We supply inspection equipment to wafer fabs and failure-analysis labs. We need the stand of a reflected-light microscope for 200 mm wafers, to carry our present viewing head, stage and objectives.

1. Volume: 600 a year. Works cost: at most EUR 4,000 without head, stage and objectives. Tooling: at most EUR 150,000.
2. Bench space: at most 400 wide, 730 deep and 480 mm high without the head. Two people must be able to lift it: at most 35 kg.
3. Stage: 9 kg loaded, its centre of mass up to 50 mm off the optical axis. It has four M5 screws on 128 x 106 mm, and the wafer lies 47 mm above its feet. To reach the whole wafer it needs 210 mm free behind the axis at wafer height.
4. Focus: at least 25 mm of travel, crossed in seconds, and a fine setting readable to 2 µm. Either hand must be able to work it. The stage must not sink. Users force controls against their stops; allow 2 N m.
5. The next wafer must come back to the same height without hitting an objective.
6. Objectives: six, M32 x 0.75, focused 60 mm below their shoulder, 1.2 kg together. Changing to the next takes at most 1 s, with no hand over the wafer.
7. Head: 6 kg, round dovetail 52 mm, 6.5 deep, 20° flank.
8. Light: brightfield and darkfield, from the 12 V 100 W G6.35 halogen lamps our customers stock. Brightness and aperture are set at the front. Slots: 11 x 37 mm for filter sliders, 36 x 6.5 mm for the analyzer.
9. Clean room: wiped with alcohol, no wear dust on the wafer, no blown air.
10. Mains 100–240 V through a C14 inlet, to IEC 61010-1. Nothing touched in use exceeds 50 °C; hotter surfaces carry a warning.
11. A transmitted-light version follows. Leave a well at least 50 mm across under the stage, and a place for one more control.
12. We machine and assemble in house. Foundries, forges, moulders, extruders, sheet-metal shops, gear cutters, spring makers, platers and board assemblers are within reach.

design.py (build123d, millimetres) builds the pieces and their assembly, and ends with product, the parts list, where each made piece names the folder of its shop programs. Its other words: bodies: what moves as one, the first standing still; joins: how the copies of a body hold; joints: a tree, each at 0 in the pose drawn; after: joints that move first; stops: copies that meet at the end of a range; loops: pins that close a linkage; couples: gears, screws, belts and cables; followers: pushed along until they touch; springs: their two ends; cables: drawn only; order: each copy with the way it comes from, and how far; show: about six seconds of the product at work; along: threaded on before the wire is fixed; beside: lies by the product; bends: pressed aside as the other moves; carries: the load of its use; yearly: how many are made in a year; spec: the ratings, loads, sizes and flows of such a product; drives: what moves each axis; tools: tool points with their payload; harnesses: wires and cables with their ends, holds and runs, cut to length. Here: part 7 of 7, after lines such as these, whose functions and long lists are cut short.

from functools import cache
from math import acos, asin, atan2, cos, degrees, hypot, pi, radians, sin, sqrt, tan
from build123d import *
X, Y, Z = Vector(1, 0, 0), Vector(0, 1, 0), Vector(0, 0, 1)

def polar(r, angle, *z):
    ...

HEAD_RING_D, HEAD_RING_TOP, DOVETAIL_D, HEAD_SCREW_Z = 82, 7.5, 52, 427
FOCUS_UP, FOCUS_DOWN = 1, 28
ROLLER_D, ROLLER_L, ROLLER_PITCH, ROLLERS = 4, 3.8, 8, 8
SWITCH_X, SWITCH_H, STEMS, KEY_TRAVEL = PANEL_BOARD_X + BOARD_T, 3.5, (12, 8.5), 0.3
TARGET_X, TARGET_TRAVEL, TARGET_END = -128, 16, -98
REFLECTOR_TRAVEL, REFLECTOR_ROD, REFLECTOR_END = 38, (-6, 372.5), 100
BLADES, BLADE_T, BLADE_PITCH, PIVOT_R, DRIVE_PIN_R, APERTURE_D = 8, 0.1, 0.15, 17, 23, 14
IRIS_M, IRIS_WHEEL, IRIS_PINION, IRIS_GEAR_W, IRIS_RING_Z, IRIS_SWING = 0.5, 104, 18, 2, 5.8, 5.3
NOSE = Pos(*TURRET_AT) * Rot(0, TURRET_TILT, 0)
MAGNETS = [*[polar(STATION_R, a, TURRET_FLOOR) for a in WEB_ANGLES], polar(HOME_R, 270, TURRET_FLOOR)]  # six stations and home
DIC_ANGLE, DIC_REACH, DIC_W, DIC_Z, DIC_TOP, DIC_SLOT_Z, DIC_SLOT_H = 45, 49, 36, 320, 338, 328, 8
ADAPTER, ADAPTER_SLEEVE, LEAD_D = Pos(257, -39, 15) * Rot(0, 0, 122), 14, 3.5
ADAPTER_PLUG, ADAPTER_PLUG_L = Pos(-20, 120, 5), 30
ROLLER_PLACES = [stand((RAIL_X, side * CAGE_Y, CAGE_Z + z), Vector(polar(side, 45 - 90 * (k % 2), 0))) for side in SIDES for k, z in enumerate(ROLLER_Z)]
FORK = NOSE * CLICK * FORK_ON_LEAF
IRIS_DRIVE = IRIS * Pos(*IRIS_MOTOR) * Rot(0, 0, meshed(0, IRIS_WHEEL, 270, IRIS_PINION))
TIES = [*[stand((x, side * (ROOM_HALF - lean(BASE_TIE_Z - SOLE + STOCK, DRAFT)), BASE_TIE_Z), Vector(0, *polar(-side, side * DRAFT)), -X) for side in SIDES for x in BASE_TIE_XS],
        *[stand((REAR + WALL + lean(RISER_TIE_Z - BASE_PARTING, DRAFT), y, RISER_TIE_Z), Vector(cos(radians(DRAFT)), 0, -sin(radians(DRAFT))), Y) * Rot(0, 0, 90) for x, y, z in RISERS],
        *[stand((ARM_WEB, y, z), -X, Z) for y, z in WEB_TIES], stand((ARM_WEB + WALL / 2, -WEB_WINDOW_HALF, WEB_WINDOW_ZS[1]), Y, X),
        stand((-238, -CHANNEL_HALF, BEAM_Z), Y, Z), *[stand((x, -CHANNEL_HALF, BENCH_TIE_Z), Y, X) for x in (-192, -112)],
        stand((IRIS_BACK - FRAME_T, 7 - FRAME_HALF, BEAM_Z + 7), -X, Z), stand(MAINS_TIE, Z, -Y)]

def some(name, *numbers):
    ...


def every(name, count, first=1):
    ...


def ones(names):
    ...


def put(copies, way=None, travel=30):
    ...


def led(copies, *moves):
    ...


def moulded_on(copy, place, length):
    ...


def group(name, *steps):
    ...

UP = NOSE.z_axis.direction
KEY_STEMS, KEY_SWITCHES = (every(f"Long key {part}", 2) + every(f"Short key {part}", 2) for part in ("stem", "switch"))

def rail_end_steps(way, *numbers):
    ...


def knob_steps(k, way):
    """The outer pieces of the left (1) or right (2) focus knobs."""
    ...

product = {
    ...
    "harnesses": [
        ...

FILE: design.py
        {"name": "Adapter lead",
         "ends": {"adapter": moulded_on("Adapter-1", ADAPTER, ADAPTER_SLEEVE), "plug": moulded_on("Adapter plug-1", ADAPTER_PLUG, ADAPTER_PLUG_L)},
         "runs": [{"via": ["adapter", 865, [232, 8, 17], [222, 40, 22], [208, 70, 24], [197, 98, 19], [180, 121, 7], [162, 113, 2], [162, 92, 2], [170, 62, 2], [178, 25, 2], [176, -20, 2], [160, -82, 3], [149, -78, 52], [139, -74, 112],
                          [133, -69, 150], [124, -50, 155], [108, -12, 153], [86, 45, 153], [80, 70, 153], [72, 84, 140], [56, 88, 108], [46, 92, 50], [40, 112, 8], "plug"], "dressed": True}],
         "cables": [{"kind": "2x0.5 black cable", "d": LEAD_D, "from": "adapter", "to": "plug", "cores": [["CAM12V", "1", "1", "red", 1.5], ["CAM0V", "2", "2", "black", 1.5]]}]},
    ],
    "order": [
        put("Base-1"), put(every("Foot", 4), -Z), put(every("Dowel", 4), Z, 110), put(every("Saddle pillar", 2), Z), put("Lock hole plug-1", -Y),
        *[led(f"Tie mount-{k + 1}", TIES[k].z_axis.direction * 10, -Z * 70) for k in range(6)],
        group("slide", put("Focus slide-1"), put(some("Race rail", 3, 4), -X), put(every("Rail screw", 6, 7), -X), *rail_end_steps(-Z, 5, 6), put("Rack-1", X), put(every("Rack screw", 2), -X)),
        *[group(f"cage {k + 1}", put(f"Roller cage-{k + 1}"), *[put(every("Roller", ROLLERS, k * ROLLERS + 1)[n::2], ROLLER_PLACES[n].z_axis.direction, 10) for n in (0, 1)]) for k in (0, 1)],
        group("countershaft", put("Countershaft-1"), put("Drive wheel-1", Y), put("Wheel pin-1", X),
              *[put([f"Countershaft bearing outer-{k}", f"Countershaft bearing inner-{k}"], way) for k, way in ((1, -Y), (2, Y))]),
        *[group(f"cluster {k}", put(f"Cluster pinion-{k}"), put(f"Cluster wheel-{k}", -Y)) for k in (1, 2, 3)],
        group("fine shaft", put("Fine shaft-1"), put("Input gear-1", -Y, 40)),
        *[group(f"rail {k}", put(f"Race rail-{k}"), *rail_end_steps(-Z, k)) for k in (1, 2)],
        *[group(f"idler {k}", put(f"Idler ring-{k}"), put(f"Limit pin-{k}", Y)) for k in (1, 2)],
        group("gear hub", put("Gear hub-1"), put("Limit pin-3", Y), put(every("Gear pin", 3), -Y), put("@idler 2", Y), put("@idler 1", Y), put("Brake washer-1", Y), put("Brake wave washer-1", Y)),
        group("focus unit", put("Focus block-1"), put(["@rail 1", "@rail 2"], -X), put(every("Rail screw", 6), -X),
              put("Focus sleeve-1", Y, 200), put(every("Lock screw", 2), X), put("Pinion tube-1", -Y, 230),
              put("@slide", Z, 100), put("Travel pin-1", Y), put(["@cage 1", "@cage 2"], Z, 130), *rail_end_steps(Z, 3, 4),
              put(every("Cage stop", 2), -X), put("Cage stop screw-1", -Y), put("Cage stop screw-2", Y), put(every("Preload screw", 3), -Y),
              put("Bearing cartridge-1", -Y, 50), led("@countershaft", Y * 11.5, Z * 110), put("Bearing cartridge-2", Y, 50), put(every("Lock screw", 2, 3), X),
              put("Setting ring-1", -Y, 40), put("Clamp washer-1", -Y), put("Limit collar-1", -Y), put("Collar nut-1", -Y), put("Limit spring-1", -Y),
              put("@gear hub", -Y), put("Hub washer-1", -Y), put("Sleeve bush-1", -Y),
              put("Setting ring-2", Y, 40), put("Torque wave washer-1", Y), put("Thrust washer-1", Y), put("Knob hub-1", Y), put("Hub washer-2", Y), put("Sleeve bush-2", Y),
              put(every("Gear pin", 3, 4), Y), put("Output gear-1", -Y),
              put("Coarse tube-1", -Y, 240), put(every("Gear spacer", 4), -Y), put("Gear spacer-5", -Y), put("Tube yoke-1", -Y), put(some("Yoke screw", 1, 2), -Y),
              put(some("Gear spacer", 9, 10), Y), put("Tube yoke-2", Y), put(some("Yoke screw", 3, 4), Y),
              put("@cluster 3", -Y), put("@cluster 2", -Y), put("@cluster 1", -Y), put(some("Gear spacer", 6, 8), -Y), put("Gear spacer-7", -Y), put("@fine shaft", -Y, 300),
              put("Gear bridge-1", -Y), put("Gear bridge-2", Y), *knob_steps(1, -Y), *knob_steps(2, Y), put(every("Spring rod", 2), Z, 170), put(every("Balance spring", 2), Z, 170)),
        put("@focus unit", Z, 160), put(every("Block bolt", 4), -Z),
        group("panel", put("Panel board-1"), *[put([switch, stem], X) for switch, stem in zip(KEY_SWITCHES, KEY_STEMS)], put(every("Button", 4), X),
              put(ones("Potentiometer, Potentiometer shaft"), X), put("Brightness dial-1", -Z)),

        put(every("Board pillar", 4), X, 70), put("@panel", X, 60), put(every("Panel board screw", 4), X, 50),
        group("carrier", put("Stage carrier-1"), put(every("Stage pad", 4), Z)), put("@carrier", Z, 60), put(every("Carrier screw", 4), X, 130),
        group("front cover", put("Front cover-1"), put("Light pipe-1", X)), led("@front cover", X * 9, Z * 5, X * 260), put(every("Front cover screw", 2), Z, 60),
        put("Saddle cover-1", Z, 90), put(every("Saddle screw", 2), Z, 50),

        group("iris ring", put("Iris ring-1"), put(every("Blade drive pin", BLADES), -X), put("Iris flag pin-1", X)),
        group("iris drive", put(ones("Iris motor, Iris motor shaft")), put("Iris pinion-1", X), put("Pinion screw-1", IRIS_DRIVE.x_axis.direction)),
        group("iris", put("Iris housing-1"), put(every("Blade pivot", BLADES), X), *[put(copy, X) for copy in every("Iris blade", BLADES)], put("@iris ring", X),
              put("@iris drive", -X), put(every("Iris motor screw", 2), -X, 40), put("Iris cover-1", X), put(every("Iris cover screw", 3), X), put("Iris sensor-1", X), put(every("Iris sensor screw", 2), X),
              put("Iris frame-1", -X, 50), put(every("Iris clamp washer", 2), -X), put(every("Iris wave washer", 2), -X), put(every("Iris clamp screw", 2), -X, 40),
              put(every("Centring screw", 2), -Y, 40), put("Centring plunger-1", Y, 40), put("Tie mount-14", -X)),
        group("target", put("Target guide-1"), put("Target slide-1", X), put("Target reticle-1", X), put("Field stop-1", X), put(every("Field stop screw", 4), X),
              put("Detent ball-1", Z), put("Detent spring-1", Z), put("Detent screw-1", Z)),
        group("reflector", put("Reflector slide-1"), put("Guide bush-1", -Y), put("Guide bush-2", Y), put("Darkfield stop-1", -X), put(ones("Half mirror, Ring mirror"), Z, 50), put("Stray light tube-1", Z, 50),
              put(every("Guide bar", 2), Y, 130), put("Detent ball-2", Z, 50), put("Detent spring-2", Z, 50), put("Detent screw-2", Z, 50), put("Guide post-1", -Y), put("Guide post-2", Y)),
        *[group(f"lens {k}", put(f"Lens holder-{k}"), put(glass, -X), put(f"Lens ring-{k + 1}", -X)) for k, glass in enumerate(ones("Aperture lens, Field lens"), 1)],
        group("relay", put("Relay block-1"), put("Relay lens-1", X), put("Lens ring-1", X)),
        group("turret drive", put("Motor plate-1"), put("Lay bush-1", UP), put("Lead bush-1", -UP), put(ones("Turret motor, Turret motor shaft"), -UP), put("Turret encoder-1", -UP), put(every("Turret motor screw", 2), UP),
              put("Motor pinion-1", UP), put("Pinion screw-2", NOSE.x_axis.direction, 60), put("Lay pinion-1", -UP, 80), put("Lay wheel-1", UP), put("Gear shield-1", -UP, 80), put(every("Gear shield screw", 2), UP),
              put("Sensor board-1", UP), put(every("Sensor board screw", 2), UP)),
        group("click", put("Click fork-1"), put(ones("Click roller outer, Click roller inner"), -UP), put("Click axle-1", FORK.y_axis.direction),
              *[put(copy, -FORK.z_axis.direction) for copy in ones("Click spring, Click fork screw")]),
        group("nosepiece body", put("Nosepiece body-1"), put(every("Nosepiece dowel", 2), Z), put(every("Click spring pin", 2), -UP), put("@click", -UP), put("Click spring screw-1", -UP)),
        group("nosepiece", put("Turret-1"), put("Hub gear-1", UP, 40), put(every("Station magnet", len(MAGNETS)) + every("Race ring pin", 2), UP), put("@turret drive", UP, 90),
              put(ones("Turret bearing outer, Turret bearing inner"), UP), put("Race ring-1", UP), put(every("Race ring screw", 6), UP),
              put("@nosepiece body", UP), put(every("Motor plate screw", 3), -UP, 80), put("Prism slot blank-1", Vector(polar(1, DIC_ANGLE, 0)), 90), put("Prism slot screw-1", Vector(polar(1, DIC_ANGLE - 90, 0)))),
        group("head seat", put("Head plate-1"), put("Head ring-1", -Z), put(every("Head ring screw", 4), -Z), put("Head clamp screw-1", -Y, 60)),
        group("arm", put("Arm-1"), put(every("Tie mount", 3, 7), -X, 80), led("Tie mount-10", Y * 10, -X * 90), led("Tie mount-15", Z * 10, -X * 50), *[led(copy, Y * 10, Z * 50) for copy in every("Tie mount", 3, 11)],
              put("@nosepiece", -Z, 65), put(every("Nosepiece screw", 4), Z, 100),
              *[led(copy, Y * 14, Z * 100) for copy in every("Filter guide", 2)], put(["@iris", "@target", "@lens 1", "@lens 2", "Polarizer guide-1"], Z, 100), put(every("Bench screw", 14), Z, 80),
              put("@reflector", Z, 80), put(every("Post screw", 4), Z, 80), put("Light trap-1", Z, 80), put(every("Light trap screw", 2), Z, 80), put("@relay", -X, 70), put(every("Relay screw", 2), -X, 70),
              put("Side panel-1", -Y), put(every("Centring cap", 2), -Y), put("Target rod-1", -Y, 70), put("Slide cover-1", Y), put("Reflector rod-1", Y, 80), put("Reflector knob-1", Y),
              put("Pinhole cover-1", Y), put(every("Pinhole cover screw", 2), Y)),
        put("@arm", Z, 120), put(every("Arm bolt", 4), -Z, 110),
        put([*ones("Power supply, Control board"), *every("Earth washer", 3)], -Z, 100), put([*every("Supply screw", 4), *every("Control board screw", 4), *every("Earth screw", 3)], -Z, 100),
        group("collector", put("Collector barrel-1"), put("Heat filter-1", -X), put("Lens spacer-1", -X), put("Collector lens-1", -X), put("Lens ring-4", -X)),
        group("chassis", put("Lamp chassis-1"), put("Chassis nut-1", -Y), put("Chassis nut-2", Z), put(every("Socket stud", 2) + every("Cut-out stud", 2), -Z),
              put("Lamp grommet-1", -X), put("@collector", -X, 70), put("Barrel nut-1", X)),
        group("lamp", put("Back plate-1"), put("Light duct-1", X), put(every("Duct screw", 4), -X), put("Folding mirror-1", X), put("Folding mirror-2", Z),
              put(every("Chassis spacer", 4), -X), put("@chassis", -X), put(every("Chassis washer", 4), -X), put(every("Chassis screw", 4), -X),
              put("Thermal cut-out-1", Z, 80), put(every("Cut-out washer", 2), Z, 80), put(every("Cut-out nut", 2), Z, 80),
              put("Lamp socket-1", Z, 80), put(every("Socket washer", 2), Z, 80), put(every("Socket nut", 2), Z, 80), put("Halogen lamp-1", Z, 80)),
        put("@lamp", -X, 50), put(every("Back plate screw", 4), -X, 80),
        group("rear cover", put("Rear cover-1"), put(ones("Earth stud, Mains inlet, Mains switch"), -X, 40), put("Earth washer-4", X), put("Earth nut-1", X)),
        put("@rear cover", -X, 40), put(every("Rear cover screw", 4), -X),
        put("Vent cover-1", -X, 70), put(every("Vent cover screw", 2), -X),
        group("hood", put("Lamp hood-1"), put("Hood angle-1", -Y), put(every("Hood screw", 2), -Y), put("Hood angle-2", Y), put(every("Hood screw", 2, 3), Y)),
        group("lamp housing", put("Lamp housing-1"), put("Warning sign-1", -Y), put("Warning sign-2", Y), put("@hood", Z), put(every("Hood angle screw", 4), Z, 60), led(every("Heat shield spacer", 4), -Z * 15, X * 70),
              led("Heat shield-1", -Z * 5, X * 100), led(every("Heat shield washer", 4), -Z * 15, X * 70), led(every("Heat shield nut", 4), -Z * 15, X * 70)),
        put("@lamp housing", -X, 80), put("Lamp housing screw-1", Y), put("Lamp housing screw-2", -Z),
        put("@head seat", Z), put(every("Head plate screw", 4), Z), put("Top cover-1", Z), put(every("Top cover front screw", 2) + every("Top cover rear screw", 2), Z),
        put("Hose clip-1", Z), put("Bottom plate-1", -Z), put(every("Bottom screw", 8), -Z),
        put(ones("Cord connector, Adapter, Adapter plug"), Z),
    ],
    "show": [
        {"move": {"coarse": 780}, "seconds": 1.5},  # lower the stage to load
        {"move": {"coarse": 0, "brightness": 100}, "seconds": 1.5},
        {"light": True, "seconds": 0.3},
        {"move": {"target": TARGET_TRAVEL, "coarse": 0, "fine": 360}, "seconds": 1},  # focus on the target
        {"move": {"target": 0, "turret on key": KEY_TRAVEL, "turret": 120}, "seconds": 1.4},
        {"move": {"turret on key": 0, "iris": IRIS_SWING}, "seconds": 0.6},
        {"move": {"reflector": REFLECTOR_TRAVEL, "iris": 0, "turret": 180}, "seconds": 0.8},  # darkfield
    ],
    "spec": {
        "size": [None, 360, 430],
        "grams": 30000,  # the body alone, without head and stage
        "volts": 230, "watts": 130, "wafer": 200,
        "work": [{"drive": "coarse", "by": "hand", "out": "focus", "travel": FOCUS_UP + FOCUS_DOWN, "newtons": 90}],
        "loads": [{"joint": "fine", "newton_metres": 0.005}, {"joint": "coarse", "newton_metres": 2}],  # beyond the first the brake slips; the second is a hand at the end of the travel
        "mates": [["Turret-1", "M32x0.75"], ["Stage pad-1", "M5"], ["Head ring-1", f"round dovetail {DOVETAIL_D}"], ["Lamp socket-1", "G6.35"], ["Mains inlet-1", "IEC 60320 C14"]],
    },
}
